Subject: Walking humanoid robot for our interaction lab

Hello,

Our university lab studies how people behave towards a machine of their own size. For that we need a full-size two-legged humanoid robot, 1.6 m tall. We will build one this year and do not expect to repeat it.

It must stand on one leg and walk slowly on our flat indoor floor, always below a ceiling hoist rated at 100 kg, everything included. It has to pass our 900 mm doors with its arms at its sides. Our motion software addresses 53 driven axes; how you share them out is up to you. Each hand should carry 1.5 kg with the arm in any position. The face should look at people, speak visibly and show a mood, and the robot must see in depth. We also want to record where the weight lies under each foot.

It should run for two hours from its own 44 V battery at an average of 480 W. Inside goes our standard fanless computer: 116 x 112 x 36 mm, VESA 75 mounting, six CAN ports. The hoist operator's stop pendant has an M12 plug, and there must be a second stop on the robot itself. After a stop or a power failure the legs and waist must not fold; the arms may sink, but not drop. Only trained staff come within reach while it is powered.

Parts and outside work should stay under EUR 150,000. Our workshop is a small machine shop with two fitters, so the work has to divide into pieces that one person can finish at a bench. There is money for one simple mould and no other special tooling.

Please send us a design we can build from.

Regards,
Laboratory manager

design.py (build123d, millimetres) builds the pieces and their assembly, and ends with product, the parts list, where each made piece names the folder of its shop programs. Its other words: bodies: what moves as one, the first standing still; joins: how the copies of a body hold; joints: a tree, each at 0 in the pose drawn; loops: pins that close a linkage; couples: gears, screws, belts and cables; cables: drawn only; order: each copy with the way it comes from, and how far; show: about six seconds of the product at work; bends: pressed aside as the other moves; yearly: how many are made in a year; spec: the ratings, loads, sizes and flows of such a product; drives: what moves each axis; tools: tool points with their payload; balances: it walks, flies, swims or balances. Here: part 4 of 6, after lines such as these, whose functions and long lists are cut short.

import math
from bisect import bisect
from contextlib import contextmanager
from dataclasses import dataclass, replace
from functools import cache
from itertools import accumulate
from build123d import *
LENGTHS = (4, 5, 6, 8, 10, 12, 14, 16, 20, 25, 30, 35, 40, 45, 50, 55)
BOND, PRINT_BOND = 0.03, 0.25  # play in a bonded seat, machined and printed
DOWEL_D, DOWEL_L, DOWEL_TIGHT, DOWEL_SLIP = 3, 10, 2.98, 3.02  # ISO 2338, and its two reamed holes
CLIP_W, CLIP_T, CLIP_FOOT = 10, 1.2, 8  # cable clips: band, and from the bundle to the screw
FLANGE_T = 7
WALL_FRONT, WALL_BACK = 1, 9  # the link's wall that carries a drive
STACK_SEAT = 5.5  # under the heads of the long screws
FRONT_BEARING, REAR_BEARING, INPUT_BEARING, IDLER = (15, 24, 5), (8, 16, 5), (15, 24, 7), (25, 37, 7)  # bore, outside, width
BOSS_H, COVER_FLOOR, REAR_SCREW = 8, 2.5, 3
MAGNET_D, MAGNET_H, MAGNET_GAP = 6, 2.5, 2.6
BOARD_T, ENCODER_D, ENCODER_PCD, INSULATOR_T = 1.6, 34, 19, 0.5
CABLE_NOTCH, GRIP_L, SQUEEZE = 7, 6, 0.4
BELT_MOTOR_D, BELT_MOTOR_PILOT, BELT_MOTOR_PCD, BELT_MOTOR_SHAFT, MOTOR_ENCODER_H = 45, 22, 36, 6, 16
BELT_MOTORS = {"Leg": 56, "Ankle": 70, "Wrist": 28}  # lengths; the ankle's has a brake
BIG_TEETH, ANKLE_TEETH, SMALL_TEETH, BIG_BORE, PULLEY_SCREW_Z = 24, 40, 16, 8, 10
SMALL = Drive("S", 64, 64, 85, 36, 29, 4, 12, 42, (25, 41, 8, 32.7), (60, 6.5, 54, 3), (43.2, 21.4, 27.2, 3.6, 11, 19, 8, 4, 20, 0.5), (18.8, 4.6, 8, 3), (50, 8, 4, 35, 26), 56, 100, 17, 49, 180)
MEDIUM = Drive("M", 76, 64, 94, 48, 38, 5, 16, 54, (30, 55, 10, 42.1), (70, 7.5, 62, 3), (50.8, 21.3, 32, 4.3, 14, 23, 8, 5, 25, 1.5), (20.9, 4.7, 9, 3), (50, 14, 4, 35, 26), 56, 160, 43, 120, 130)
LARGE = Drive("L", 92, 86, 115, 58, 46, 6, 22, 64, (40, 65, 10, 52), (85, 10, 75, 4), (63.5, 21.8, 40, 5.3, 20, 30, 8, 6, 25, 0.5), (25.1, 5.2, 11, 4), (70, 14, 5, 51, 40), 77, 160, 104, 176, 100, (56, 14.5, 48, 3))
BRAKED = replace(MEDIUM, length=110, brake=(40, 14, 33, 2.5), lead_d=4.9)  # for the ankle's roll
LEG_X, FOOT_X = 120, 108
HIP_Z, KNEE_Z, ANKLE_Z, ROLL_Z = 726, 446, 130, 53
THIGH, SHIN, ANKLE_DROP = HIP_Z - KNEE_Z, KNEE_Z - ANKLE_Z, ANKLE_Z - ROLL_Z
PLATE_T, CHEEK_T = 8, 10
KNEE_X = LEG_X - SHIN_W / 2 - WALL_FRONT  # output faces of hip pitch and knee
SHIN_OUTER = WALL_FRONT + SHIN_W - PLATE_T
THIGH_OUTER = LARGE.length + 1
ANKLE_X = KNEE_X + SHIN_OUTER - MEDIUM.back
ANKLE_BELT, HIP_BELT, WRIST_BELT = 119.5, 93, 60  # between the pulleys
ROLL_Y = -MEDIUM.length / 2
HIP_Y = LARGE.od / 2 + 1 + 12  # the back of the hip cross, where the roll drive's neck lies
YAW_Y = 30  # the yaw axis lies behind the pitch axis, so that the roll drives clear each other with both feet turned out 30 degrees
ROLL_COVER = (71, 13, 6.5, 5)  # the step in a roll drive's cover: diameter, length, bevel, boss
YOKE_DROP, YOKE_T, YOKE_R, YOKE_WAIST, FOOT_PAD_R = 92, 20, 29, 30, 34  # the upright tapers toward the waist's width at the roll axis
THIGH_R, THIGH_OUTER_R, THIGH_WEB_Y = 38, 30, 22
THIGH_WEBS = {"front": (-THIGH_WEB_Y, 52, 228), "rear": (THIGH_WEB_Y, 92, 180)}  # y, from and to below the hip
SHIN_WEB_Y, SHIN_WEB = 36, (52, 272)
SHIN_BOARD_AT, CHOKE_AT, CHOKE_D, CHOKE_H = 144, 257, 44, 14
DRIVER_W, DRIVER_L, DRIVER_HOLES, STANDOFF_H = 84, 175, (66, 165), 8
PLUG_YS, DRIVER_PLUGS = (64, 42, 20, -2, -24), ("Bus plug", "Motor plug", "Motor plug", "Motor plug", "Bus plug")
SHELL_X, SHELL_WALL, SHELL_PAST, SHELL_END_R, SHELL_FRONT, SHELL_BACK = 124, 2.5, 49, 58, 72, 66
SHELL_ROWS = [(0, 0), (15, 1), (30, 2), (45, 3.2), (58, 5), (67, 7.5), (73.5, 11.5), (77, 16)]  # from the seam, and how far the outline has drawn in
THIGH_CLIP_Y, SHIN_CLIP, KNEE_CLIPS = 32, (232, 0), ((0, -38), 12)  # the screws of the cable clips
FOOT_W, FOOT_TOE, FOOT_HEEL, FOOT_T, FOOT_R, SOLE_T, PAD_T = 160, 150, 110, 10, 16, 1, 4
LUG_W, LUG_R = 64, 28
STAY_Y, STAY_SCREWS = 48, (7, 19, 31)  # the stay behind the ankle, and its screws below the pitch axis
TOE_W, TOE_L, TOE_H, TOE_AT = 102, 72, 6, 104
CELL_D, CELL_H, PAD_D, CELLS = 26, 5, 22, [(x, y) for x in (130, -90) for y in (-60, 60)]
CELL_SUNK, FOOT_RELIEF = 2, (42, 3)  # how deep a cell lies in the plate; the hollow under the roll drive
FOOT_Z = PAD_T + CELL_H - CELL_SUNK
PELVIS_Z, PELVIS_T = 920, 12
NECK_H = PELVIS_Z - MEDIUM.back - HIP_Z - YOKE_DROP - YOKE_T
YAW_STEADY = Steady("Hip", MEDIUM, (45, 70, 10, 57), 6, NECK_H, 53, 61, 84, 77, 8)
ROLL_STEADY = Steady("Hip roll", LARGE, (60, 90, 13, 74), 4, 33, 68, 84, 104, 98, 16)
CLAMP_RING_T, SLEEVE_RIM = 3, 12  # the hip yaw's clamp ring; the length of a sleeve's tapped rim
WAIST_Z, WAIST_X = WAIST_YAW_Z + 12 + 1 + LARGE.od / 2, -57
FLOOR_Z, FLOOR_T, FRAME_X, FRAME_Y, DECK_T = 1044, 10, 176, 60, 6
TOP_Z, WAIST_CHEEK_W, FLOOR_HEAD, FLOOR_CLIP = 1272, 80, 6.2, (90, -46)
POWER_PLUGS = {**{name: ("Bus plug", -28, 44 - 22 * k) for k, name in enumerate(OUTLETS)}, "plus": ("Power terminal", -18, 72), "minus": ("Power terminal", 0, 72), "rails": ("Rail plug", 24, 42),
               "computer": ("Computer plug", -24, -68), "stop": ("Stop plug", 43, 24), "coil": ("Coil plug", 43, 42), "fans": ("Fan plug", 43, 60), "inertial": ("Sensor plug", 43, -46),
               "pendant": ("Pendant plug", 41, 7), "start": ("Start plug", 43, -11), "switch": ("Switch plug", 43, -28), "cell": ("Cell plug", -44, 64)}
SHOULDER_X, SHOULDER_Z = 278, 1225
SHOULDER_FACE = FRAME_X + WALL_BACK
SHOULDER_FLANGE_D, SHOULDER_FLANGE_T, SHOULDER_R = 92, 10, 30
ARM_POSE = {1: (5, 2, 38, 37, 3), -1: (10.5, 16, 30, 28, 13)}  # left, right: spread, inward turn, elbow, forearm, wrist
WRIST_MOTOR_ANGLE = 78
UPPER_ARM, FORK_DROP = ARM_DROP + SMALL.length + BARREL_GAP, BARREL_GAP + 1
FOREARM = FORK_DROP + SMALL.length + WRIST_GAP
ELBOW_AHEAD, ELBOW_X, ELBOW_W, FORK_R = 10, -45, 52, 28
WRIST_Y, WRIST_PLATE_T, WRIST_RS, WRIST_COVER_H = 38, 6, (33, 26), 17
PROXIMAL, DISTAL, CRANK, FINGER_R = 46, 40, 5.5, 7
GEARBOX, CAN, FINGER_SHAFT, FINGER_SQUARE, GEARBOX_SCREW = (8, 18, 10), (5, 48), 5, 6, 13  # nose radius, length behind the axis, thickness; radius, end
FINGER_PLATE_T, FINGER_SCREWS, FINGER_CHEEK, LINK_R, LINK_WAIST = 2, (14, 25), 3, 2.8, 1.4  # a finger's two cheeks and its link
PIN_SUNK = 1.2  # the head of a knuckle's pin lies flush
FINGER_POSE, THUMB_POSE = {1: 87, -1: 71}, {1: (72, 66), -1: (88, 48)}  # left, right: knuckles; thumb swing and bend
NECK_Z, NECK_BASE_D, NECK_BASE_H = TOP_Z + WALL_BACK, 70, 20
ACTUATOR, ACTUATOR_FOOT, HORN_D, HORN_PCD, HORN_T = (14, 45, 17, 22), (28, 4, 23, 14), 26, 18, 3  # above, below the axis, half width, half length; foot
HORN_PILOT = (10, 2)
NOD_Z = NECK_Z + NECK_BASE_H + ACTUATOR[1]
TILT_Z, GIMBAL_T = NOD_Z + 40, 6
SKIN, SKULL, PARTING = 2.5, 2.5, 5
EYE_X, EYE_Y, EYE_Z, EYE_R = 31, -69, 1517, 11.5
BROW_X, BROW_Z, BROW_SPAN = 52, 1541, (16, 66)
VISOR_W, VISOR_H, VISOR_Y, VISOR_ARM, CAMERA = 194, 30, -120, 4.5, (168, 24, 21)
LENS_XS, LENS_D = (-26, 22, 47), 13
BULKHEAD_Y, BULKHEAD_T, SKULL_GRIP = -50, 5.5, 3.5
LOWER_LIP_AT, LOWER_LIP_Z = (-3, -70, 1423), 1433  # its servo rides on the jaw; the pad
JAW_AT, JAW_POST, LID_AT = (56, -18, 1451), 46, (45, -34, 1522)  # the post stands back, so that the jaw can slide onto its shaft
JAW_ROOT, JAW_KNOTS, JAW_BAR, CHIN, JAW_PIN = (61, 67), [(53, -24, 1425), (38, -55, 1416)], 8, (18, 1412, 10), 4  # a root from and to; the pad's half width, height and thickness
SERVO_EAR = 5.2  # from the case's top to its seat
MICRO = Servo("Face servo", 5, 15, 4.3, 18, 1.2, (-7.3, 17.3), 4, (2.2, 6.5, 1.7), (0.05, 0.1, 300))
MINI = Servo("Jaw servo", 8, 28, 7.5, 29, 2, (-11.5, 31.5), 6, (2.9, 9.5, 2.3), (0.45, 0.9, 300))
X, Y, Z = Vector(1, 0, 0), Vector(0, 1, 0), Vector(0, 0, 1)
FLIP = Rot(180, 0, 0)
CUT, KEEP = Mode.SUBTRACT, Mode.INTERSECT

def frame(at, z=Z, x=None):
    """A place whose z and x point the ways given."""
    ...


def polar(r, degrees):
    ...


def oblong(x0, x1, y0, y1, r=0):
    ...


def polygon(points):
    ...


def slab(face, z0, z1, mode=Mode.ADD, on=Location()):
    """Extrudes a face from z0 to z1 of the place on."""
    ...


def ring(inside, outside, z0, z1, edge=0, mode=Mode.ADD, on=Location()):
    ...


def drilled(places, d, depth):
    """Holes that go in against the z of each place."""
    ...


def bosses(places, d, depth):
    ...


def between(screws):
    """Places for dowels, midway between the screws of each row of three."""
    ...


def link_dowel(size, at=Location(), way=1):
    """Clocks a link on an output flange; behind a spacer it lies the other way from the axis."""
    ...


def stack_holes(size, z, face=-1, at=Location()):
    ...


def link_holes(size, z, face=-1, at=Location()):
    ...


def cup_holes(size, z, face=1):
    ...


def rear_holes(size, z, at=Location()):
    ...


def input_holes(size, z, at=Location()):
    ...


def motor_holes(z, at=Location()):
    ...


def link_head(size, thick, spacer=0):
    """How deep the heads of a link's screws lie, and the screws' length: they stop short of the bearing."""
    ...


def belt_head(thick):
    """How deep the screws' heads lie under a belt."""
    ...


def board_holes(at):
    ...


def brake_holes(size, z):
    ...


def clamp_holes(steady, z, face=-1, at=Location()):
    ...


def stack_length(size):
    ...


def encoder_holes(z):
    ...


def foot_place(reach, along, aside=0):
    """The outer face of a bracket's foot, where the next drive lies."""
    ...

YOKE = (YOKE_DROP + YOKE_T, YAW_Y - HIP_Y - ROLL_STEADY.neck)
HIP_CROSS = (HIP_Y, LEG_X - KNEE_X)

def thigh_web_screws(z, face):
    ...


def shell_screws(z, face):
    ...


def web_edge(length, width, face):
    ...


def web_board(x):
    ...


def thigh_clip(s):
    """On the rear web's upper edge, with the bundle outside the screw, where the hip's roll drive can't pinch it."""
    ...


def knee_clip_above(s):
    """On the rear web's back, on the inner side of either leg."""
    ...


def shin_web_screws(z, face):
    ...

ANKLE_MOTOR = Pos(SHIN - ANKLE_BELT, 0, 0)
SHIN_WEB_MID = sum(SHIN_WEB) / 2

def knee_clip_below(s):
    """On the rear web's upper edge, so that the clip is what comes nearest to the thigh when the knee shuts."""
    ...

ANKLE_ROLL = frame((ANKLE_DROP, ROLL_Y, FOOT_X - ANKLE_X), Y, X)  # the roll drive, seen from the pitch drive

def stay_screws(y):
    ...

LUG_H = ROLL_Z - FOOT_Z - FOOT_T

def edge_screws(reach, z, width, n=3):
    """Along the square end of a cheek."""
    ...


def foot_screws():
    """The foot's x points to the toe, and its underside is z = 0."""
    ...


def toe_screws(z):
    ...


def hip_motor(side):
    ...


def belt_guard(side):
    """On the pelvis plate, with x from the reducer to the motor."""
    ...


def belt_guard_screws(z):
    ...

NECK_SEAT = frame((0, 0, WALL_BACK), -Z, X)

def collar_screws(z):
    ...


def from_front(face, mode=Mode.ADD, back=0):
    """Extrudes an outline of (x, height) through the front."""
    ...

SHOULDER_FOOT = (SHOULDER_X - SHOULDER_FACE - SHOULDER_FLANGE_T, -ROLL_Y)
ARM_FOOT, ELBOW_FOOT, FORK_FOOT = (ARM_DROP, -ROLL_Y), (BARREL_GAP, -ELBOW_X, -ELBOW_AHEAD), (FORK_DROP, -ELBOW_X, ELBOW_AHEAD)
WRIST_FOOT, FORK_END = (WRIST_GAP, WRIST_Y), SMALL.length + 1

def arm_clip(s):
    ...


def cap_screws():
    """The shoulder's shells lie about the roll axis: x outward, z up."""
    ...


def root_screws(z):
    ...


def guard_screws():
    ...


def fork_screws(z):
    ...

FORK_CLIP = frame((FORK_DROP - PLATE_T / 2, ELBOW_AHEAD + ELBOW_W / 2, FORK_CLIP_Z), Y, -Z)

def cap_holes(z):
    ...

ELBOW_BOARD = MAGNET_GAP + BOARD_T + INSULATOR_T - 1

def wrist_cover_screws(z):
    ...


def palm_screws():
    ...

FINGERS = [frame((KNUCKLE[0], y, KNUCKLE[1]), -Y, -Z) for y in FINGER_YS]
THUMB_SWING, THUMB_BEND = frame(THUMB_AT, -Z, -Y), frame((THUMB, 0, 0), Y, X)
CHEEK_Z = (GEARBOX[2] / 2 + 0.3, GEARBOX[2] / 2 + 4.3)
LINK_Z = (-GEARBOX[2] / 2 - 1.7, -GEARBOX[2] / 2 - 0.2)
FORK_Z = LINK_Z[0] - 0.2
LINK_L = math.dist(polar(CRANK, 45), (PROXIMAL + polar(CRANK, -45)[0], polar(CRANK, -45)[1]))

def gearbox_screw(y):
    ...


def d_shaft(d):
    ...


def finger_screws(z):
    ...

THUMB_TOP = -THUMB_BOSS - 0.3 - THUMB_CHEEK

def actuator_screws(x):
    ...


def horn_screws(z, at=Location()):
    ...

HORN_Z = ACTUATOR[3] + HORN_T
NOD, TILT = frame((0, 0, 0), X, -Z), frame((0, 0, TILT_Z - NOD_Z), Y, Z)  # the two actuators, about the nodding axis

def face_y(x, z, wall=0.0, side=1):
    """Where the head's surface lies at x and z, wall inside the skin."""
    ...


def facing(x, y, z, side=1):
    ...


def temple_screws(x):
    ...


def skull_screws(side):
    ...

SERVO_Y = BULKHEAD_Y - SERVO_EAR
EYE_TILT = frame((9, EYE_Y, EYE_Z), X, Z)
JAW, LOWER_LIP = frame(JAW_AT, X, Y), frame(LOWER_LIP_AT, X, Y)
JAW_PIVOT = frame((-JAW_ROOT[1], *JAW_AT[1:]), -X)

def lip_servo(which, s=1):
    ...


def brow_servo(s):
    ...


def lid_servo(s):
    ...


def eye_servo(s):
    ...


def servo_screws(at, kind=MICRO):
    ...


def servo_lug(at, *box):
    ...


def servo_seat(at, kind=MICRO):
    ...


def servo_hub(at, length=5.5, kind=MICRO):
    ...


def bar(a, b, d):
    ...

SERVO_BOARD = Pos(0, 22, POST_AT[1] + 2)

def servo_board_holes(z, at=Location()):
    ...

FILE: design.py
def make_jaw():
    """A bow from the servo's shaft to a pin on the far side. Its front is the pad in the chin, and it carries the lower lip's servo, so that lip and chin go down together."""
    (_, y, z), (half, chin_z, pad), root = JAW_AT, CHIN, sum(JAW_ROOT) / 2
    chin = face_y(half, chin_z, SKIN) + pad / 2 - 0.4
    with BuildPart() as jaw:
        for s in (1, -1):
            knots = [(s * u, v, w) for u, v, w in [(root, y, z - 3), *JAW_KNOTS, (half, chin, chin_z)]]
            for a, b, d in zip(knots, knots[1:], (JAW_ROOT[1] - JAW_ROOT[0] - 0.2, JAW_BAR, JAW_BAR)):
                bar(a, b, d)
            with Locations(*knots[1:]):
                Sphere(pad / 2)
        bar((-half, chin, chin_z), (half, chin, chin_z), pad - 0.5)
        servo_hub(JAW, JAW_ROOT[1] - JAW_AT[0], MINI)
        bosses([JAW_PIVOT], 11, JAW_ROOT[1] - JAW_ROOT[0])
        drilled([JAW_PIVOT], JAW_PIN + 0.2, JAW_ROOT[1] - JAW_ROOT[0] + 1)
        servo_lug(LOWER_LIP, -11, 22, -7, 7)
        servo_lug(LOWER_LIP, chin - LOWER_LIP_AT[1], 2, chin_z - LOWER_LIP_AT[2] - 2, -6)
        servo_seat(LOWER_LIP)
    return jaw.part


def make_eye_carriage():
    top = EYE_Z - EYE_R - 0.5 - SERVO_EAR
    with BuildPart() as carriage:
        slab(oblong(-EYE_X - 21, EYE_X + 21, EYE_Y - 6.5, EYE_Y + 6.5, 3), top - BULKHEAD_T, top)
        slab(oblong(10, 14.5, EYE_Y - 3, EYE_Y + 3), top, EYE_Z - 2.5)
        servo_hub(EYE_TILT)
        for s in (1, -1):
            servo_seat(eye_servo(s))
    return carriage.part


def make_eyeball():
    with BuildPart() as eye:
        with Locations((0, 0, EYE_R + 0.5)):
            Sphere(EYE_R)
        servo_hub(Location())
    return eye.part


def make_lid(s):
    x, y, z = LID_AT
    front = EYE_Y - EYE_R - 1.5
    with BuildPart() as lid:
        edge = [(x + 5, y), (x + 5, front + 6), (x - 3, front - 1.5), (EYE_X - 12, front - 1.5), (EYE_X - 12, front), (x - 3.5, front), (x + 1.5, front + 6), (x + 1.5, y)]
        slab(polygon([(s * u, v) for u, v in edge]), z + 1, z + 5)
        slab(oblong(*sorted((s * (EYE_X - 12), s * (x - 3.5))), front - 1.5, front), z - 1, z + 8)
        servo_hub(lid_servo(s))
    return lid.part


def make_brow(s):
    inner, outer = BROW_SPAN
    xs = [inner + k * (outer - inner) / 5 for k in range(6)]
    skin = [(s * x, face_y(x - 2, BROW_Z - 6) - 1.5) for x in xs]
    arcs = [Edge.make_three_point_arc((s * inner, BROW_Z - 5), (s * (inner + 22), BROW_Z + rise), (s * outer, BROW_Z - 2)) for rise in (7, -3.5)]
    with BuildPart() as brow:
        slab(polygon(skin + [(x, y - 3) for x, y in skin[::-1]]), BROW_Z - 8, BROW_Z + 10)
        from_front(Face(Wire(arcs)), KEEP)
        bar((s * BROW_X, SERVO_Y - 4.5, BROW_Z), (s * BROW_X, face_y(BROW_X - 2, BROW_Z - 6) - 3.5, BROW_Z), 5)
        ring(0, 7, 0.3, 6, on=brow_servo(s))
        slab(d_shaft(MICRO.shaft + PRINT_BOND), 0, 4.2, CUT, brow_servo(s))
    return brow.part


# ================================================================ how it goes together
# A limb is laid out once, on the left. On the right each place is mirrored, and a handed piece is swapped for its twin.

HANDED = ("Ankle bracket", "Thigh inner plate", "Thigh outer plate", "Shoulder cap", "Cap root", "Shoulder guard", "Elbow bracket", "Elbow fork", "Elbow cheek", "Wrist plate", "Palm", "Thumb base", "Thigh outer shell", "Thigh inner shell")
PLACES, BODIES, JOINS, JOINTS, COUPLES, LOOPS, DRIVES, TOOLS, CABLES, BENDS, GROUPS = {}, {"pelvis": []}, [], [], [], [], [], [], [], [], []
STEPS, SIDE, LEADS, OTHER = [[]], [1], {}, {"left": "right", "right": "left"}


def sided(v):
    """A point or direction of the left side, on the side in hand."""
    v = Vector(v)
    return Vector(SIDE[-1] * v.X, v.Y, v.Z)


def placed(at):
    plane = Plane(at)
    return frame(sided(plane.origin), sided(plane.z_dir), sided(plane.x_dir))


def listed(v):
    return [round(c, 4) + 0.0 for c in sided(v)]


def axis_of(at):
    return Plane(at).z_dir


@contextmanager
def on_side(side):
    SIDE.append(side)
    yield "left" if side > 0 else "right"
    SIDE.pop()


def step(copies, way, travel):
    STEPS[-1].append({"put": copies, "from": listed(way), "travel": travel} if way and STEPS[-1] else {"put": copies})


def along(*moves):
    """The last step's way in has corners: its moves, from the place outward."""
    STEPS[-1][-1] = {"put": STEPS[-1][-1]["put"], "path": [listed(move) for move in moves]}


@contextmanager
def group(name, way=None, travel=60):
    """What is put inside is built aside, and then comes in as one."""
    STEPS.append([])
    yield
    GROUPS.append({"group": name, "steps": STEPS.pop()})
    step(["@" + name], way, travel)


def put(piece, at, body, way=None, travel=40, also=False, **joins):
    """One copy; also: in the same step as the last. Each further word is a join to that copy."""
    piece += ("", " L", " R")[SIDE[-1]] if piece in HANDED else ""
    PLACES.setdefault(piece, []).append(placed(at))
    copy = f"{piece}-{len(PLACES[piece])}"
    BODIES.setdefault(body, []).append(copy)
    JOINS.extend([copy, other, how] for how, other in joins.items())
    if also:
        STEPS[-1][-1]["put"].append(copy)
    else:
        step([copy], way, travel)
    return copy


def screws(d, length, places, body, kind="Screw M"):
    for k, at in enumerate(places):
        put(f"{kind}{d}x{length}", at, body, axis_of(at), length + 6, also=k > 0 and axis_of(at) == axis_of(places[k - 1]))


def fasten(d, grip, holes, at, body, head=0.0, kind="Screw M"):
    """Screws through grip of metal under their heads, which lie head deep in the holes, with at least 1.4 diameters of thread."""
    screws(d, min(n for n in LENGTHS if n >= grip + 1.4 * d), [at * p * Pos(0, 0, -head) for p in holes], body, kind)


def fasten_sunk(d, thick, holes, at, body):
    fasten(d, thick - d - 0.2, holes, at, body, d + 0.2)


def dowels(places, body, seat):
    """Pressed into seat by half their length."""
    for k, at in enumerate(places):
        put("Dowel 3x10", at * Pos(0, 0, -DOWEL_L / 2), body, axis_of(at), 12, also=k > 0 and axis_of(at) == axis_of(places[k - 1]), press=seat)


def fasten_link(size, thick, out, body, spacer=0):
    head, length = link_head(size, thick, spacer)
    screws(size.link_screw, length, link_holes(size, head - thick - spacer, at=out), body)


def bearing(name, at, housing, outer_body, inner_body, way):
    """Both rings of a sealed bearing, the outer bonded against its housing's shoulder. Gives the inner ring."""
    put(f"Bearing {name} outer", at, outer_body, way, 30, glue=housing)
    return put(f"Bearing {name} inner", at, inner_body, also=True)


def hinge(name, on, moves, at, sense=1, span=None, pose=0):
    """A hinge about sense times the z of at; span counts from the straight limb, pose is the angle as drawn."""
    JOINTS.append({"name": name, "type": "hinge", "on": on, "moves": moves, "at": listed(at.position), "axis": listed(axis_of(at) * sense * SIDE[-1])})
    if span:
        JOINTS[-1]["range"] = [end - pose for end in span]


def first(name, others):
    """Where other joints stand while this one goes through its range."""
    next(joint for joint in JOINTS if joint["name"] == name)["after"] = others


def driven(name, by, rated, peak, speed, brake=False):
    DRIVES.append({"joint": name, "by": list(by), "rated": rated, "peak": peak, "speed": speed, "brake": brake})


def via(body, *points, at=Location()):
    """Points of a cable's way that move with body."""
    return [(body, (at * Pos(*p)).position) for p in points]


def cable(d, *runs, finish="black rubber"):
    """A smooth way through runs of points; it sets out straight toward the second and comes in straight from the last but one."""
    bodies, points = zip(*(point for run in runs for point in run))
    chords = [b - a for a, b in zip(points, points[1:])]
    ways = [chords[0], *(a / a.dot(a) + b / b.dot(b) for a, b in zip(chords, chords[1:])), chords[-1]]
    CABLES.append({"d": d, "finish": finish, "through": [[body, listed(p), listed(way.normalized())] for body, p, way in zip(bodies, points, ways)]})


def clip(d, at, body):
    """Clamps a bundle of d, by a screw at the place at."""
    put(f"Cable clip {d}", at, body, axis_of(at), 20)
    screws(4, 10, [at * Pos(0, 0, 2 * CLIP_T)], body, "Button screw M")


def clipped(d, at, body, aside=0, up=0):
    """A cable's way through a clip, off its middle by so much."""
    return via(body, *[(aside - d / 2 - CLIP_FOOT, s * CLIP_W / 2, up + d / 2 + CLIP_T) for s in (-1, 1)], at=at)


def encoder(at, body):
    """On the face at, which looks down."""
    put("Encoder insulator", at * FLIP, body, -axis_of(at), 40)
    put("Encoder board", at * Pos(0, 0, -INSULATOR_T) * FLIP, body, -axis_of(at), 40)
    screws(2, 6, [at * p for p in encoder_holes(-INSULATOR_T - BOARD_T)], body)

def motor_leads(name, size, at, body):
    """The leads from the windings come up through the cap, and join the brake's and the encoder's in one cable that leaves by the cover's notch. They are drawn as one wire"""
    r, z, board = size.lead_r, size.notch_z, size.board_z - BOARD_T
    rise = [(r, 0, size.cap_z + size.brake[1] - 3), (r - 3, 0, size.cap_z + size.brake[1] + 1.7)] if size.brake else []
    cable(1.5, via(body, (r, 0, size.end - 2.3), (r, 0, size.cap_z), *rise, (ENCODER_D / 2 - 1, 0, board), at=at), finish="red plastic")
    LEADS[name] = via(body, (size.rear_d / 2 + 1, 0, z), (size.rear_d / 2 - 1, 0, z), (max(size.brake[0] / 2, r + 1) if size.brake else ENCODER_D / 2, 0, z), at=at)


def motor_end(name, size, at, body, rotor, closed, notch, stepped):
    """Motor, brake and encoder in their housing. Gives the two halves of the motor and the cover."""
    z, tag, back = axis_of(at), " " + size.tag, at * Rot(0, 0, notch)
    motor_leads(name, size, back, body)
    housing = put("Motor housing" + tag, at, body)
    front = bearing("6802", at * Pos(0, 0, size.top + 2), housing, body, rotor, z)
    stator = put("Stator" + tag, at, body, z, glue=housing)
    put("Windings" + tag, at, body, also=True)
    shaft = put("Rotor shaft" + (size.rear_tag or tag), at, rotor, z, 70, press=front)
    magnets = put("Rotor" + tag, at, rotor, z, 60, glue=shaft)
    with group(name + " cap", z):
        cap = put("End cap" + size.rear_tag, back * Pos(0, 0, size.end), body)
        rear = bearing("688", at * Pos(0, 0, size.cap_z - 1 - REAR_BEARING[2]), cap, body, rotor, -z)
        put("Lead bush" + size.rear_tag, back * Pos(size.lead_r, 0, size.end) * FLIP, body, -z, 10, press=cap)
    JOINS.append([rear, shaft, "press"])
    if size.brake:
        small = "" if size is LARGE else size.rear_tag
        put("Brake body" + small, back * Pos(0, 0, size.cap_z), body, z)
        put("Brake disc" + small, at * Pos(0, 0, size.cap_z), rotor, also=True, glue=shaft)
        fasten_sunk(size.brake[3], size.brake[1], brake_holes(size, size.cap_z + size.brake[1]), back, body)
    put("Encoder magnet", at * Pos(0, 0, size.shaft_end - MAGNET_H), rotor, z, 10, glue=shaft)
    with group(name + " cover", z):
        cover = put("Hip roll cover" if stepped else "Drive cover" + size.rear_tag, back * Pos(0, 0, size.length), body)
        put("Cable grip", back * frame((size.rear_d / 2 - GRIP_L - 0.3, 0, size.notch_z), X, Z), body, -z, 15, glue=cover)
        encoder(back * Pos(0, 0, size.length - COVER_FLOOR), body)
    if stepped:
        fasten(REAR_SCREW, size.length - ROLL_COVER[1] - size.end, rear_holes(size, size.length - ROLL_COVER[1]), at, body)
    elif closed:
        fasten_sunk(REAR_SCREW, size.length - size.end, rear_holes(size, size.length), at, body)
    return (stator, magnets), cover


def belt_end(size, at, body, rotor):
    """An input shaft for a pulley, in place of the motor. Gives no motor and no cover."""
    z, tag = axis_of(at), " " + size.tag
    inner = bearing("3802", at * Pos(0, 0, size.back - INPUT_BEARING[2]), put("Input cover" + tag, at, body), body, rotor, -z)
    put("Input shaft" + tag, at, rotor, -z, 60, glue=inner)
    return None, None


def pulley(piece, bore, at, body):
    copy = put(piece, at, body, axis_of(at), 25)
    screws(3, 4, [at * frame((bore / 2 - 0.5 + 4, 0, PULLEY_SCREW_Z), X)], body, "Set screw M")
    return copy


def drive(name, size, at, wall, parent, child, sense, span, pose=0, out=None, on_child=False, belt=False, closed=True, notch=0, stepped=False):
    """Builds a drive onto a link's wall, or without one onto a nose ring. Its housing belongs to the parent link, or with on_child to the child.
    out: how its output flange is turned; notch: where its cable leaves. belt: it has an input shaft in place of a motor. stepped: it has the hip roll's cover. Gives its cover."""
    body, output = (child, parent) if on_child else (parent, child)
    z, tag, rotor, out = axis_of(at), " " + size.tag, name + " rotor", out or at
    wall = wall or put("Nose ring" + tag, at, body)
    with group(name + " gear", z):
        put("Gear housing" + tag, at, body)
        put(f"Crossed roller outer{tag}", at * Pos(0, 0, FLANGE_T), body, -z)
        put(f"Crossed roller inner{tag}", out * Pos(0, 0, FLANGE_T), output, also=True)
        put(f"Shim {size.cross[0]}", out * Pos(0, 0, size.cross_end), output, z)
        put("Output hub" + tag, out, output, z, 55)
        dowels([link_dowel(size, out * FLIP)], output, put("Output flange" + tag, out, output, -z, 20))
        cup = put("Flexspline" + tag, out, output, z)
        put("Washer ring" + tag, out * Pos(0, 0, size.cup_z + size.cup[3]), output, z)
        for half in (0, 1):  # crosswise
            screws(size.cup[7], size.cup[8], [out * p for p in cup_holes(size, size.cup_z + size.cup[3] + size.cup[9])[half::2]], output)
    put("Circular spline" + tag, at, body, z, 20)
    with group(name + " motor", z):
        motor, cover = belt_end(size, at, body, rotor) if belt else motor_end(name, size, at, body, rotor, closed, notch, stepped)
        wave = put("Wave generator" + tag, at, rotor, -z, 20)
        d = size.wave[3]
        screws(d, d + 2, [at * frame((size.wave[2] / 2 - 0.5 + d + 2, 0, size.set_z), X)], rotor, "Set screw M")
        nose = at * Pos(0, 0, size.seat - size.wave[1]) * FLIP
        put(f"End washer M{size.end_screw}", nose, rotor, -z, 10)
        screws(size.end_screw, 2 * size.end_screw, [nose * Pos(0, 0, 1)], rotor)
    screws(size.spline[3], stack_length(size), stack_holes(size, STACK_SEAT, at=at), body)
    put("Lip seal" + tag, at, body, -z, 15, press=wall)
    hinge(name, parent, child, at, sense, span, pose)
    hinge(rotor, body, rotor, at, sense)
    COUPLES.append({"follows": rotor, "drive": name, "ratio": size.ratio * (1 if on_child else -1), "between": [wave, cup], "unit": True})
    if motor:
        driven(name, motor, size.rated, size.peak, size.speed, bool(size.brake))
    return cover


def second_bearing(name, steady, at, out, body, link):
    """Presses it onto its neck, pushes both into the drive's sleeve, and slips the spacer ring on."""
    z, tag = axis_of(at), "".join(word[0] for word in steady.name.upper().split())
    with group(name + " neck", -z, 30):
        neck = put(steady.name + " neck", out, link)
        put(f"Shim {steady.cross[0]}", out * Pos(0, 0, -steady.gap), link, -z)
        put("Crossed roller outer " + tag, at * Pos(0, 0, steady.front), body, -z)
        put("Crossed roller inner " + tag, out * Pos(0, 0, steady.front), link, also=True, press=neck)
        dowels([link_dowel(steady.size, out * Pos(0, 0, -steady.neck) * FLIP, -1)], link, neck)
    put(steady.name + " spacer ring", out, link, -z, 25)


def input_pulley(piece, name, size, at):
    return pulley(piece, BIG_BORE, at * Pos(0, 0, size.back), name + " rotor")


def belt_drive(name, size, reducer, motor, thick, big, body, sense, kind):
    """Screws a reducer's back to the plate that is there, and adds its motor and belt; reducer and motor lie on the plate's face."""
    z, head, shaft = axis_of(reducer), belt_head(thick), name + " motor"
    fasten(4, thick - head, input_holes(size, thick), reducer, body, head)
    with group(shaft + " with pulley", -z, 40):
        case = put(f"{kind} motor", motor, body)
        put(f"{kind} motor encoder", motor, body, also=True)
        spindle = put(f"{kind} motor shaft", motor, shaft, also=True)
        small = pulley("Small pulley", BELT_MOTOR_SHAFT, motor, shaft)
    for k, hole in enumerate(motor_holes(thick - head, motor)):
        put("Washer M3", hole, body, z, 12, k > 0)
    fasten(3, thick - head + 0.5, motor_holes(thick), motor, body, head - 0.5)  # tightened when the belt is on
    span = motor.position - reducer.position
    belt = put(f"Belt {math.ceil(span.length - 0.1)}", frame(reducer.position, z, span), body)  # looped round the small pulley, and slid onto the big one or, at the ankle, onto the shaft with it
    STEPS[-1][-1]["in_place"] = "wound"
    hinge(shaft, body, shaft, motor, sense)
    COUPLES.append({"follows": shaft, "drive": name + " rotor", "between": [small, big], "belt": belt})
    driven(name, (case, spindle), *BELT_RATINGS[kind])
    end = -MOTOR_ENCODER_H - BELT_MOTORS[kind]
    LEADS[name] = via(body, *([(-BELT_MOTOR_D / 2 - k, 0, end + 34) for k in (3, 0)] if kind == "Ankle" else [(0, 0, end - 5), (0, 0, end)]), at=motor)


def idler(at, cheek_copy, cheek_body, journal, journal_body, way):
    """A fork's second bearing slips onto its journal and is bonded, so that no press bears on the drive behind."""
    JOINS.append([bearing("6805", at, cheek_copy, cheek_body, journal_body, way), journal, "glue"])


def board_place(at, plugs_out):
    """A board over the face at, upright on either side; its plugs are on its underside."""
    return at * Pos(0, 0, STANDOFF_H) * (Pos(0, 0, BOARD_T) * Rot(0, 180, 0) if plugs_out else Rot(0, 0, 90 - 90 * SIDE[-1]))


def board(piece, at, body, plugs_out=False):
    """A board with its plugs, on four standoffs on the face at."""
    for k, hole in enumerate(board_holes(at)):
        put("Standoff", hole, body, axis_of(at), 15, also=k > 0)
    place = placed(board_place(at, plugs_out))
    with group(f"{piece.lower()} {len(PLACES.get(piece, [])) + 1}", axis_of(at), 30), on_side(1):
        card = put(piece, place, body)
        for k, (name, x, y) in enumerate(POWER_PLUGS.values() if piece == "Power board" else [(name, 0, y) for name, y in zip(DRIVER_PLUGS, PLUG_YS)]):
            put(name, place * Pos(x, y, 0) * Rot(0, 180, 0), body, -axis_of(place), 10, k > 0, solder=card)
    screws(3, 5, board_holes(at * Pos(0, 0, STANDOFF_H + BOARD_T)), body)


BELT_RATINGS = {"Leg": (37, 92, 100), "Ankle": (61, 120, 90, True), "Wrist": (11, 30, 165)}  # motor x belt x gear x 62%
FINGER_RATING, NECK_RATING = (0.4, 1, 120), (3, 8, 180)

# ---------------------------------------------------------------- a leg

HIP_YAW = frame((LEG_X, YAW_Y, PELVIS_Z - MEDIUM.back), Z, X)
HIP_ROLL = frame((LEG_X, HIP_Y + ROLL_STEADY.neck, HIP_Z), Y, Z)
HIP_PITCH, HIP = frame((KNEE_X, 0, HIP_Z), X, Y), frame((KNEE_X, 0, HIP_Z), X, -Z)
KNEE, ANKLE = frame((KNEE_X, 0, KNEE_Z), X, -Z), frame((ANKLE_X, 0, ANKLE_Z), X, -Z)
FOOT = frame((FOOT_X, 0, FOOT_Z), Z, -Y)
THIGH_BOARD = frame((KNEE_X + THIGH_OUTER / 2, -THIGH_WEB_Y, HIP_Z - sum(THIGH_WEBS["front"][1:]) / 2), -Y, -Z)
THIGH_REAR = frame((KNEE_X + THIGH_OUTER / 2, THIGH_WEB_Y, HIP_Z - sum(THIGH_WEBS["rear"][1:]) / 2), Y, -Z)
ANKLE_CLIP = KNEE * frame((*SHIN_CLIP, WALL_FRONT), -Z, -Y)
SHIN_FRONT, SHIN_REAR = (frame((LEG_X, s * SHIN_WEB_Y, KNEE_Z - SHIN_WEB_MID), Y * s, -Z) for s in (-1, 1))
KNEE_CLIP_PLACES = THIGH_REAR * knee_clip_above(-1), SHIN_REAR * knee_clip_below(1)


def lay_foot(side):
    ankle, foot, roll = f"{side} ankle", f"{side} foot", ANKLE * ANKLE_ROLL
    bracket = put("Ankle bracket", ANKLE, ankle)
    journal = put("Ankle journal", ANKLE, ankle, -X, press=bracket)
    cover = drive(f"{side} ankle roll", BRAKED, roll, bracket, ankle, foot, 1, (-20, 20), notch=90)
    with unmirrored(roll * Pos(0, 0, STAY_Y + CHEEK_T / 2 - ROLL_Y)) as place:
        put("Ankle stay", place, ankle, Y)
    fasten(5, CHEEK_T, stay_screws(STAY_Y + CHEEK_T), ANKLE, ankle)
    toe = put("Toe lug", roll, foot, -Y)
    fasten_link(MEDIUM, CHEEK_T, roll, foot)
    heel = roll * Pos(0, 0, BRAKED.length + 1)
    with group(f"{side} heel", Y):
        lug = put("Heel lug", heel, foot)
        idler(heel, lug, foot, cover, ankle, -Y)
    dowels([roll * p for p in between(edge_screws(LUG_H, -CHEEK_T / 2, LUG_W))], foot, toe)
    dowels([heel * p for p in between(edge_screws(LUG_H, PLATE_T / 2, LUG_W))], foot, lug)
    with group(f"{side} foot plate", -Z):
        plate = put("Foot plate", FOOT, foot)
        cells = [put("Load cell", FOOT * Pos(x, y, CELL_SUNK - CELL_H), foot, -Z, 15, k > 0, glue=plate) for k, (x, y) in enumerate(CELLS)]
        put("Cell amplifier", FOOT * Pos(TOE_AT + 8, 0, FOOT_T), foot, Z, 15, glue=plate)
        put("Toe cover", FOOT * Pos(0, 0, FOOT_T), foot, Z, 15)
        fasten_sunk(3, TOE_H, toe_screws(FOOT_T + TOE_H), FOOT, foot)
    fasten_sunk(5, FOOT_T, foot_screws(), FOOT, foot)
    put("Sole", FOOT * Pos(0, 0, -SOLE_T), foot, -Z, 15, glue=plate)
    for k, ((x, y), cell) in enumerate(zip(CELLS, cells)):
        put("Sole pad", FOOT * Pos(x, y, -FOOT_Z), foot, -Z, 15, k > 0, glue=cell)
    return journal


def lay_web(piece, at, body, length, width):
    web_copy = put(piece, at, body)
    dowels([at * p for face in (-1, 1) for p in between(web_edge(length, width, face))], body, web_copy)


def lay_shin(side):
    thigh, shin, ankle, outer = f"{side} thigh", f"{side} shin", f"{side} ankle", KNEE * Pos(0, 0, SHIN_OUTER)
    put("Shin outer plate", outer, shin)
    with group(f"{side} ankle reducer", -X):
        drive(f"{side} ankle pitch", MEDIUM, ANKLE, None, shin, ankle, -1, (-20, 45), belt=True)
    big = input_pulley("Ankle pulley", f"{side} ankle pitch", MEDIUM, ANKLE)
    belt_drive(f"{side} ankle pitch", MEDIUM, outer * Pos(SHIN, 0, 0), outer * ANKLE_MOTOR, PLATE_T, big, shin, -1, "Ankle")
    with group(f"{side} foot", -X, 100):
        journal = lay_foot(side)
    fasten_link(MEDIUM, CHEEK_T, ANKLE, ankle)
    web_size = SHIN_WEB[1] - SHIN_WEB[0], SHIN_OUTER - WALL_BACK
    with group(f"{side} shin front"):
        lay_web("Shin web", SHIN_FRONT, shin, *web_size)
        board("Driver board", SHIN_FRONT * web_board(SHIN_BOARD_AT - SHIN_WEB_MID), shin)
        choke = SHIN_FRONT * web_board(CHOKE_AT - SHIN_WEB_MID)
        put("Choke", choke, shin, -Y)
        fasten(4, 6, [Pos(0, 0, 6)], choke, shin)
    along(-X * (DOWEL_L / 2 + 1), -Y * 60)
    with group(f"{side} shin back", -X, 100):
        lay_web("Shin web", SHIN_REAR, shin, *web_size)
        clip(7, KNEE_CLIP_PLACES[1], shin)
    fasten_sunk(4, PLATE_T, shin_web_screws(PLATE_T, 1), outer, shin)
    with group(f"{side} knee", -X, 130):
        plate = put("Shin inner plate", KNEE, shin)
        idler(KNEE * Pos(SHIN, 0, WALL_BACK - IDLER[2]), plate, shin, journal, ankle, X)
        cover = drive(f"{side} knee", LARGE, KNEE, plate, thigh, shin, 1, (-5, 135), on_child=True)
    first(f"{side} knee", {f"{side} hip pitch": 30})  # as in a squat, so that the heel clears the hip
    fasten_sunk(4, PLATE_T, shin_web_screws(WALL_FRONT, -1), KNEE, shin)
    clip(8, ANKLE_CLIP, shin)
    return cover


def lay_leg(side):
    yoke, hip, thigh = f"{side} hip yoke", f"{side} hip", f"{side} thigh"
    top = HIP_ROLL * foot_place(*YOKE)
    with group(f"{side} leg", -Z, 100):
        under = top * Pos(0, 0, NECK_H)
        drive(f"{side} hip yaw", MEDIUM, HIP_YAW, put("Hip sleeve", HIP_YAW, "pelvis"), "pelvis", yoke, 1, (-45, 45), out=under, belt=True)
        big = input_pulley("Big pulley", f"{side} hip yaw", MEDIUM, HIP_YAW)
        second_bearing(f"{side} hip yaw", YAW_STEADY, HIP_YAW, under, "pelvis", yoke)
        put("Hip clamp ring", HIP_YAW * Pos(0, 0, YAW_STEADY.front - CLAMP_RING_T), "pelvis", -Z, 20)
        screws(3, 10, clamp_holes(YAW_STEADY, YAW_STEADY.front - CLAMP_RING_T, at=HIP_YAW), "pelvis", "Button screw M")
        put("Hip yoke", HIP_ROLL, yoke, -Z)
        fasten_link(MEDIUM, YOKE_T, under, yoke, NECK_H)
        out = HIP_PITCH * foot_place(*HIP_CROSS) * Pos(0, 0, ROLL_STEADY.neck)
        with group(f"{side} hip roll", Y, 50):
            drive(f"{side} hip roll", LARGE, HIP_ROLL, put("Hip roll sleeve", HIP_ROLL, yoke), yoke, hip, -1, (-32, 36), out=out, notch=90, stepped=True)
            second_bearing(f"{side} hip roll", ROLL_STEADY, HIP_ROLL, out, yoke, hip)
        screws(3, 16, clamp_holes(ROLL_STEADY, WALL_BACK, 1, HIP_ROLL), yoke)
        first(f"{side} hip roll", {f"{OTHER[side]} hip roll": 36})  # the other leg makes room
        first(f"{side} hip yaw", {f"{OTHER[side]} hip roll": 10})  # and its foot, for the toe
        wall = put("Hip cross", HIP_PITCH, hip, -Y)
        fasten_link(LARGE, HIP_Y - LARGE.od / 2 - 1, out, hip, ROLL_STEADY.neck)
        hip_cover = drive(f"{side} hip pitch", LARGE, HIP_PITCH, wall, hip, thigh, -1, (-40, 87), out=HIP)
        put("Thigh inner plate", HIP, thigh, -X)
        fasten_link(LARGE, CHEEK_T, HIP, thigh)
        with group(f"{side} shin", X, 140):
            knee_cover = lay_shin(side)
        fasten_link(LARGE, CHEEK_T, KNEE, thigh)
        front, rear = (x1 - x0 for _, x0, x1 in THIGH_WEBS.values())
        with group(f"{side} thigh front", X, 130):
            lay_web("Thigh front web", THIGH_BOARD, thigh, front, THIGH_OUTER)
            board("Driver board", THIGH_BOARD * web_board(0), thigh)
        with group(f"{side} thigh back", X, 130):
            lay_web("Thigh rear web", THIGH_REAR, thigh, rear, THIGH_OUTER)
            clip(12, THIGH_REAR * thigh_clip(1), thigh)
            clip(10, THIGH_REAR * thigh_clip(-1), thigh)
            clip(7, KNEE_CLIP_PLACES[0], thigh)
        fasten_sunk(4, CHEEK_T, thigh_web_screws(-CHEEK_T, -1), HIP, thigh)
        outer = HIP * Pos(0, 0, THIGH_OUTER)
        with group(f"{side} thigh outer plate", X):
            plate = put("Thigh outer plate", outer, thigh)
            idler(outer, plate, thigh, hip_cover, hip, -X)
            idler(outer * Pos(THIGH, 0, 0), plate, thigh, knee_cover, f"{side} shin", -X)
        fasten_sunk(4, PLATE_T, thigh_web_screws(PLATE_T, 1), outer, thigh)
        seam = HIP * Pos(0, 0, SHELL_X - KNEE_X)
        put("Thigh outer shell", seam, thigh, X, 90)
        fasten(4, 4, shell_screws(SHELL_ROWS[-1][0], 1), seam, thigh, kind="Button screw M")
        put("Thigh inner shell", seam, thigh, -X, 90)
        fasten(4, 4, shell_screws(KNEE_X - CHEEK_T - 4 - SHELL_X, -1), seam, thigh, kind="Button screw M")
    belt_drive(f"{side} hip yaw", MEDIUM, Pos(LEG_X, YAW_Y, PELVIS_Z), Pos(0, 0, PELVIS_Z) * hip_motor(1), PELVIS_T, big, "pelvis", 1, "Leg")
    put("Belt guard", PELVIS * belt_guard(1), "pelvis", Z, 20)
    fasten(3, 3, belt_guard_screws(3), PELVIS * belt_guard(1), "pelvis")


# ---------------------------------------------------------------- a hand


@contextmanager
def unmirrored(at):
    """Both sides share their fingers and ankle stays: on the right the place is turned over instead."""
    at = placed(at) * FLIP if SIDE[-1] < 0 else at
    with on_side(1):
        yield at


def tip_angle(bend):
    """How far the crossed link bends a finger's tip when its knuckle is bent so far."""
    low, high = -10, 110
    for _ in range(40):
        mid = (low + high) / 2
        pin = Vector(*polar(PROXIMAL, -bend)) + Vector(*polar(CRANK, -45 - bend - mid))
        low, high = (mid, high) if (pin - Vector(*polar(CRANK, 45))).length > LINK_L else (low, mid)
    return low


def arm_at_rest(side):
    return {"waist yaw": 0, "waist pitch": 0, **{f"{side} {name}": 0 for name in ("shoulder pitch", "shoulder roll", "arm yaw", "elbow", "forearm", "wrist")}}


def close_fork(root, z, body, shaft):
    """Screws the steel cheek on, and presses a grooved pin through the other cheek into the shaft, until its head lies at z and keeps the shaft in."""
    put("Finger plate", root * Pos(0, 0, CHEEK_Z[0]), body, axis_of(root), 15)
    screws(2.2, 6.5, [root * p for p in finger_screws(CHEEK_Z[0] + FINGER_PLATE_T)], body, "Tapping screw ")
    put("Pin 3x10", root * frame((0, 0, z), -Z), body, -axis_of(root), 15, press=shaft)


def lay_finger(name, at, hand, bend):
    z, near, far, link = axis_of(at), name + " proximal", name + " distal", name + " link"
    root = at * Rot(0, 0, -bend)
    tip = root * Pos(PROXIMAL, 0, 0) * Rot(0, 0, -tip_angle(bend))
    pins = [p * frame((*polar(CRANK, a), LINK_Z[0] - 0.1), -Z) for p, a in ((at, 45), (tip, -45))]
    span = pins[1].position - pins[0].position
    with group(name, Plane(at).x_dir, 60):
        proximal = put("Proximal", root, near)
        distal = put("Distal", tip, far, -z, 25)
        put("Pin 3x10", tip * frame((0, 0, 1.4 - GEARBOX[2] / 2), -Z), near, -z, 15, press=proximal)
        put("Finger link", frame(pins[0].position + z * 0.1, z, span), link, -span.normalized(), 70)
        put("Pin 2x6", pins[1], far, -z, 10, press=distal)
        with group(name + " motor", z, 20):
            motor = put("Finger motor", at, hand), put("Finger motor shaft", root, near, also=True)
            put("Dowel 2x6", pins[0] * FLIP, hand, -z, 10, press=motor[0])
        close_fork(root, FORK_Z - FINGER_CHEEK + PIN_SUNK, near, motor[1])
    screws(2, 8, [at * gearbox_screw(GEARBOX[0] + 4)], hand)
    hinge(name, hand, near, at, -1, (0, 90), bend)
    first(name, arm_at_rest(hand.split()[0]))
    hinge(name + " tip", near, far, tip, -1)
    hinge(link, hand, link, pins[0])
    LOOPS.append({"between": [link, far], "at": listed(pins[1].position), "axis": listed(z)})
    driven(name, motor, *FINGER_RATING)


def lay_hand(side, at):
    hand, base, tip = f"{side} hand", f"{side} thumb base", f"{side} thumb tip"
    palm = put("Palm", at, hand)
    TOOLS.append({"on": palm, "at": listed((at * Pos(-35, 0, -120)).position), "payload_kg": 1.5})
    for name, finger in zip(("index", "middle", "ring", "little"), FINGERS):
        bend = FINGER_POSE[SIDE[-1]]
        with unmirrored(at * finger) as place:
            lay_finger(f"{side} {name}", place, hand, bend)
    (swing, bend), pivot = THUMB_POSE[SIDE[-1]], at * THUMB_SWING
    swung = pivot * Rot(0, 0, swing)
    with group(f"{side} thumb", Plane(pivot).x_dir, 60):
        motor = put("Finger motor", pivot, hand), put("Finger motor shaft", swung, base, also=True)
        put("Thumb base", swung, base, glue=motor[1])
        along(axis_of(pivot) * (CHEEK_Z[1] - CHEEK_Z[0] + 0.2), Plane(swung).x_dir * 30)
        hinge(f"{side} thumb swing", hand, base, pivot, 1, (0, 90), swing)
        driven(f"{side} thumb swing", motor, *FINGER_RATING)
        with unmirrored(swung * THUMB_BEND) as place:
            with group(f"{side} thumb tip", Plane(place).x_dir, 60):
                bent = place * Rot(0, 0, -bend)
                motor = put("Finger motor", place, base), put("Finger motor shaft", bent, tip, also=True)
                put("Thumb tip", bent, tip, -axis_of(place), 25)
                close_fork(bent, -CHEEK_Z[0] - FINGER_CHEEK, tip, motor[1])
            screws(2, 8, [place * gearbox_screw(GEARBOX[0] + 4)], base)
            hinge(f"{side} thumb", base, tip, place, -1, (0, 90), bend)
            driven(f"{side} thumb", motor, *FINGER_RATING)
    screws(2, 8, [pivot * gearbox_screw(GEARBOX[0] + 4)], hand)
    put("Pin 4x10", pivot * Pos(0, 0, THUMB_TOP - 0.1) * FLIP, hand, -axis_of(pivot), 15, press=palm)


# ---------------------------------------------------------------- an arm

SHOULDER_PITCH = frame((SHOULDER_FACE, 0, SHOULDER_Z), -X, -Z)
SHOULDER = frame((SHOULDER_X, -ROLL_Y, SHOULDER_Z), -Y, -X)


class Arm:
    """upper, elbow, lower, forearm and hand have x outward and z up the limb."""

    def __init__(self, side):
        self.spread, self.inward, self.bend, self.turn, self.tilt = ARM_POSE[side]
        self.upper = Pos(SHOULDER_X, 0, SHOULDER_Z) * Rot(0, -self.spread, 0)
        self.elbow = self.upper * Rot(0, 0, -self.inward) * Pos(0, -ELBOW_AHEAD, -UPPER_ARM)
        self.lower = self.elbow * Rot(-self.bend, 0, 0)
        self.forearm = self.lower * Pos(0, ELBOW_AHEAD, -FOREARM) * Rot(0, 0, self.turn)
        self.hand = self.forearm * Rot(0, self.tilt, 0)
        self.roll_drive = self.upper * frame((0, -ROLL_Y, 0), -Y, -Z)
        self.yaw_drive = self.roll_drive * foot_place(*ARM_FOOT) * Pos(0, 0, SMALL.length) * FLIP
        self.elbow_drive, self.fork = self.elbow * frame((ELBOW_X, 0, 0), X, Z), self.lower * frame((ELBOW_X, 0, 0), X, -Z)
        self.fork_foot = self.fork * foot_place(*FORK_FOOT)
        self.forearm_drive = self.fork_foot * Rot(0, 0, -self.turn)
        self.wrist_drive, self.hand_root = self.forearm * frame((0, WRIST_Y, 0), -Y, Z), self.hand * frame((0, WRIST_Y, 0), -Y, -Z)
        self.thumb = self.hand * THUMB_SWING * Rot(0, 0, THUMB_POSE[side][0])
        self.wrist_plate = self.wrist_drive * Pos(0, 0, SMALL.back) * Rot(0, 0, -WRIST_MOTOR_ANGLE)


def hang_by_back(at, body):
    fasten(REAR_SCREW, PLATE_T + SMALL.length - SMALL.end, rear_holes(SMALL, SMALL.length + PLATE_T), at, body)


def lay_forearm(side, arm):
    fork, forearm, hand, name = f"{side} elbow fork", f"{side} forearm", f"{side} hand", f"{side} wrist"
    drive(f"{side} forearm", SMALL, arm.forearm_drive, None, fork, forearm, 1, (-90, 90), -arm.turn, arm.fork_foot, on_child=True, closed=False)
    wall = put("Wrist bracket", arm.wrist_drive, forearm, axis_of(arm.forearm_drive))
    hang_by_back(arm.forearm_drive, forearm)
    drive(name, SMALL, arm.wrist_drive, wall, forearm, hand, -1, (-45, 45), arm.tilt, arm.hand_root, belt=True)
    big = input_pulley("Big pulley", name, SMALL, arm.wrist_drive)
    put("Wrist plate", arm.wrist_plate, forearm, axis_of(arm.wrist_drive))
    belt_drive(name, SMALL, arm.wrist_drive * Pos(0, 0, SMALL.back), arm.wrist_plate * Pos(WRIST_BELT, 0, 0), WRIST_PLATE_T, big, forearm, -1, "Wrist")
    put("Wrist cover", arm.wrist_plate * Pos(0, 0, WRIST_PLATE_T), forearm, axis_of(arm.wrist_drive))
    fasten(3, WRIST_COVER_H - 6, wrist_cover_screws(WRIST_PLATE_T + WRIST_COVER_H), arm.wrist_plate, forearm, 6)
    with group(hand, -axis_of(arm.wrist_drive), 100):
        lay_hand(side, arm.hand)
        put("Hand bracket", arm.hand_root, hand, axis_of(arm.hand))
        screws(2.9, 13, [arm.hand_root * p * Pos(0, 0, -3.2) for p in palm_screws()], hand, "Tapping screw ")
    fasten_link(SMALL, PLATE_T, arm.hand_root, hand)
    dowels([arm.fork * p for p in between(fork_screws(FORK_END))], fork, put("Elbow fork", arm.fork, fork, -axis_of(arm.forearm_drive)))
    fasten_link(SMALL, PLATE_T, arm.fork_foot, fork)
    clip(10, arm.fork * FORK_CLIP, fork)


def lay_arm(side, arm):
    shoulder, upper, elbow, fork = f"{side} shoulder", f"{side} upper arm", f"{side} elbow", f"{side} elbow fork"
    root, outward = SHOULDER * foot_place(*SHOULDER_FOOT) * Pos(0, 0, SHOULDER_FLANGE_T), axis_of(arm.elbow_drive)
    dowels([link_dowel(MEDIUM, root * Pos(0, 0, -SHOULDER_FLANGE_T) * FLIP, -1)], shoulder, put("Shoulder flange", root, shoulder, X))
    put("Shoulder bracket", SHOULDER, shoulder, X)
    fasten_link(MEDIUM, CHEEK_T, root, shoulder, SHOULDER_FLANGE_T)
    with group(f"{side} arm", -Y, 150):
        out = arm.elbow_drive * foot_place(*ELBOW_FOOT)
        drive(f"{side} arm yaw", SMALL, arm.yaw_drive, None, upper, elbow, 1, (-90, 90), -arm.inward, out, closed=False, notch=180)
        first(f"{side} arm yaw", {f"{side} shoulder roll": 30})  # the hand clears the body
        wall = put("Arm bracket", arm.roll_drive, upper, axis_of(arm.yaw_drive))
        hang_by_back(arm.yaw_drive, upper)
        drive(f"{side} shoulder roll", MEDIUM, arm.roll_drive, wall, shoulder, upper, 1, (0, 100), arm.spread, SHOULDER, on_child=True, notch=90)
        clip(12, arm.roll_drive * arm_clip(1), upper)
        wall = put("Elbow bracket", arm.elbow_drive, elbow, -axis_of(arm.yaw_drive))
        fasten_link(SMALL, PLATE_T, out, elbow)
        cover = drive(f"{side} elbow", SMALL, arm.elbow_drive, wall, elbow, fork, -1, (0, 120), arm.bend, arm.fork, notch=-90)
        put("Encoder magnet", arm.elbow_drive * Pos(0, 0, SMALL.length + BOSS_H - MAGNET_H), elbow, outward, 10, glue=cover)
        with group(f"{side} lower arm", -outward, 110):
            lay_forearm(side, arm)
        fasten_link(SMALL, PLATE_T, arm.fork, fork)
        cheek_at = arm.fork * Pos(0, 0, FORK_END)
        with group(f"{side} elbow cheek", outward):
            idler(cheek_at, put("Elbow cheek", cheek_at, fork), fork, cover, elbow, -outward)
        fasten_sunk(4, PLATE_T, fork_screws(PLATE_T), cheek_at, fork)
        with group(f"{side} elbow encoder", outward):
            put("Elbow cap", cheek_at * Pos(0, 0, PLATE_T), fork)
            encoder(cheek_at * Pos(0, 0, PLATE_T + ELBOW_BOARD), fork)
        fasten_sunk(3, 12, cap_holes(PLATE_T + 12), cheek_at, fork)
        put("Shoulder guard", arm.upper, upper, -Y, 100)
        for place, grip in guard_screws():
            fasten(3, grip, [place], arm.upper, upper, kind="Button screw M")
        put("Shoulder cap", arm.upper, upper, axis_of(arm.upper * Rot(0, 30, 0)), 100)
        for place, grip in cap_screws():
            fasten(3, grip, [place], arm.upper, upper, kind="Button screw M")
    fasten_link(MEDIUM, CHEEK_T, SHOULDER, shoulder)
    centre = Pos(SHOULDER_X, 0, SHOULDER_Z)
    put("Cap root", centre, shoulder, Z)
    fasten(3, 3, root_screws(SHOULDER_R + 3), centre, shoulder, kind="Button screw M")


# ---------------------------------------------------------------- neck and head


def servo(name, at, on, moves, span, kind=MICRO):
    """Screws a face servo into its seat. Gives its shaft."""
    parts = put(kind.name, at, on, axis_of(at), kind.tall + 7), put(kind.name + " shaft", at, moves, also=True)
    screws(*kind.screw[:2], servo_screws(at, kind), on, "Tapping screw ")
    hinge(name, on, moves, at, 1, span)
    driven(name, parts, *kind.rating)
    LEADS[name] = via(on, *[(kind.behind - 3, 0, -kind.tall - k) for k in (3, 0)], at=at)
    return parts[1]


def actuator(name, at, on, moves, span, way=None, case_moves=False):
    parts = put("Neck actuator", at, moves if case_moves else on, way), put("Neck actuator horn", at, on if case_moves else moves, also=True)
    hinge(name, on, moves, at, 1, span)
    driven(name, parts, *NECK_RATING)


FACE_SIDES = ((1, "left", " L"), (-1, "right", " R"))

def lay_head():
    """Gives the levers that move the skin, and the brows' shafts."""
    here, sides, nod = Location(), FACE_SIDES, Pos(0, 0, NOD_Z)
    base = put("Head frame", here, "head")
    actuator("neck roll", nod * TILT, "neck gimbal", "head", (-20, 20), -Z, True)
    screws(2.9, 13, [nod * TILT * p for p in actuator_screws(ACTUATOR[1] - ACTUATOR_FOOT[1])], "head", "Tapping screw ")
    put("Servo board", SERVO_BOARD, "head", Z, 15)
    screws(2.2, 6.5, servo_board_holes(BOARD_T, SERVO_BOARD), "head", "Tapping screw ")
    tilt = servo("eye tilt", EYE_TILT, "head", "eye carriage", (-12, 12))
    with group("eyes"):
        put("Eye carriage", here, "eye carriage", glue=tilt)
        for s, side, _ in sides:
            shaft = servo(f"{side} eye", eye_servo(s), "eye carriage", f"{side} eye", (-20, 20))
            put("Eyeball", eye_servo(s), f"{side} eye", Z, 10, glue=shaft)
    along(X * 5, -Y * 50)
    lips = [("upper lip", "Upper lip lever", lip_servo("upper lip"))]
    lips += [(f"{side} mouth corner", "Corner lever" + tag, lip_servo("corner", s)) for s, side, tag in sides]
    shafts = [servo(name, at, "head", name, (-10, 10)) for name, _, at in lips]
    brows = [servo(f"{side} brow", brow_servo(s), "head", f"{side} brow", sorted((6 * s, -14 * s))) for s, side, _ in sides]
    levers = [put(piece, here, name, -Y, 15, glue=shaft) for (name, piece, _), shaft in zip(lips, shafts)]
    for s, side, tag in sides:
        shaft = servo(f"{side} lid", lid_servo(s), "head", f"{side} lid", sorted((-4 * s, 16 * s)))
        put("Lid" + tag, here, f"{side} lid", X * s, 40, glue=shaft)
    shaft = servo("jaw", JAW, "head", "jaw", (0, 15), MINI)
    with group("jaw"):
        levers.append(put("Jaw", here, "jaw", glue=shaft))
        shaft = servo("lower lip", LOWER_LIP, "jaw", "lower lip", (-10, 10))
        levers.append(put("Lower lip lever", here, "lower lip", X, 15, glue=shaft))
    along(X * 4.2, -Z * 10, -Y * 90)
    put("Pin 4x20", JAW_PIVOT * Pos(0, 0, 0.2), "head", -X, 25, press=base)
    put("Teeth", here, "head", -Y, 15, glue=base)
    for side, piece in ((1, "Skull front"), (-1, "Skull back")):
        put(piece, here, "head", -Y * side, 110)
        screws(2.9, 9.5, skull_screws(side), "head", "Tapping screw ")
    return levers, brows


def lay_face(levers, brows):
    here = Location()
    face = put("Face", here, "head", Z, 250, press="Skull front-1")
    BENDS.extend([face, other] for other in ["Collar-1"] + levers)  # the levers' pads are stuck to the skin with silicone, and pull it along
    for (s, side, tag), shaft in zip(FACE_SIDES, brows):
        put("Brow" + tag, here, f"{side} brow", -Y, 40, glue=shaft)
    with group("visor", -Y, 120):
        visor, face = put("Visor", here, "head"), facing(0, VISOR_Y + CAMERA[2], EYE_Z)
        camera = put("Depth camera", face, "head", -Y, 30, glue=visor)
        for k, x in enumerate(LENS_XS):
            put("Camera lens", face * Pos(x, 0, CAMERA[2] - 0.5), "head", -Y, 10, k > 0, glue=camera)
    screws(2.9, 19, temple_screws(VISOR_W / 2), "head", "Tapping screw ")


def lay_neck():
    nod, seat = Pos(0, 0, NOD_Z), Pos(0, 0, TOP_Z) * NECK_SEAT
    put("Neck base", seat, "neck", Z)
    fasten_link(SMALL, NECK_BASE_H, seat, "neck")
    actuator("neck pitch", nod * NOD, "neck", "neck gimbal", (-30, 30), Z)
    fasten(3, ACTUATOR_FOOT[1], actuator_screws(ACTUATOR[1] - ACTUATOR_FOOT[1]), nod * NOD, "neck")
    put("Neck gimbal", nod, "neck gimbal", X)
    fasten(2.5, GIMBAL_T, horn_screws(HORN_Z + GIMBAL_T), nod * NOD, "neck gimbal")
    put("Collar", Pos(0, 0, TOP_Z + PLATE_T), "torso", Z, 130)
    fasten(3, 3, collar_screws(3), Pos(0, 0, TOP_Z + PLATE_T), "torso")
    with group("head"):
        movers = lay_head()
    along(-Y * (HORN_PILOT[1] + 0.5), Z * 100)
    fasten(2.5, GIMBAL_T, horn_screws(HORN_Z + GIMBAL_T), nod * TILT, "neck gimbal")
    lay_face(*movers)  # last, since the skin covers those screws


# ---------------------------------------------------------------- pelvis, waist and torso

PELVIS, FLOOR, ROOF = Pos(0, 0, PELVIS_Z), Pos(0, 0, FLOOR_Z), Pos(0, 0, TOP_Z)
WAIST_PITCH, WAIST = frame((WAIST_X, 0, WAIST_Z), X, -Z), frame((WAIST_X, 0, WAIST_Z), X, Z)
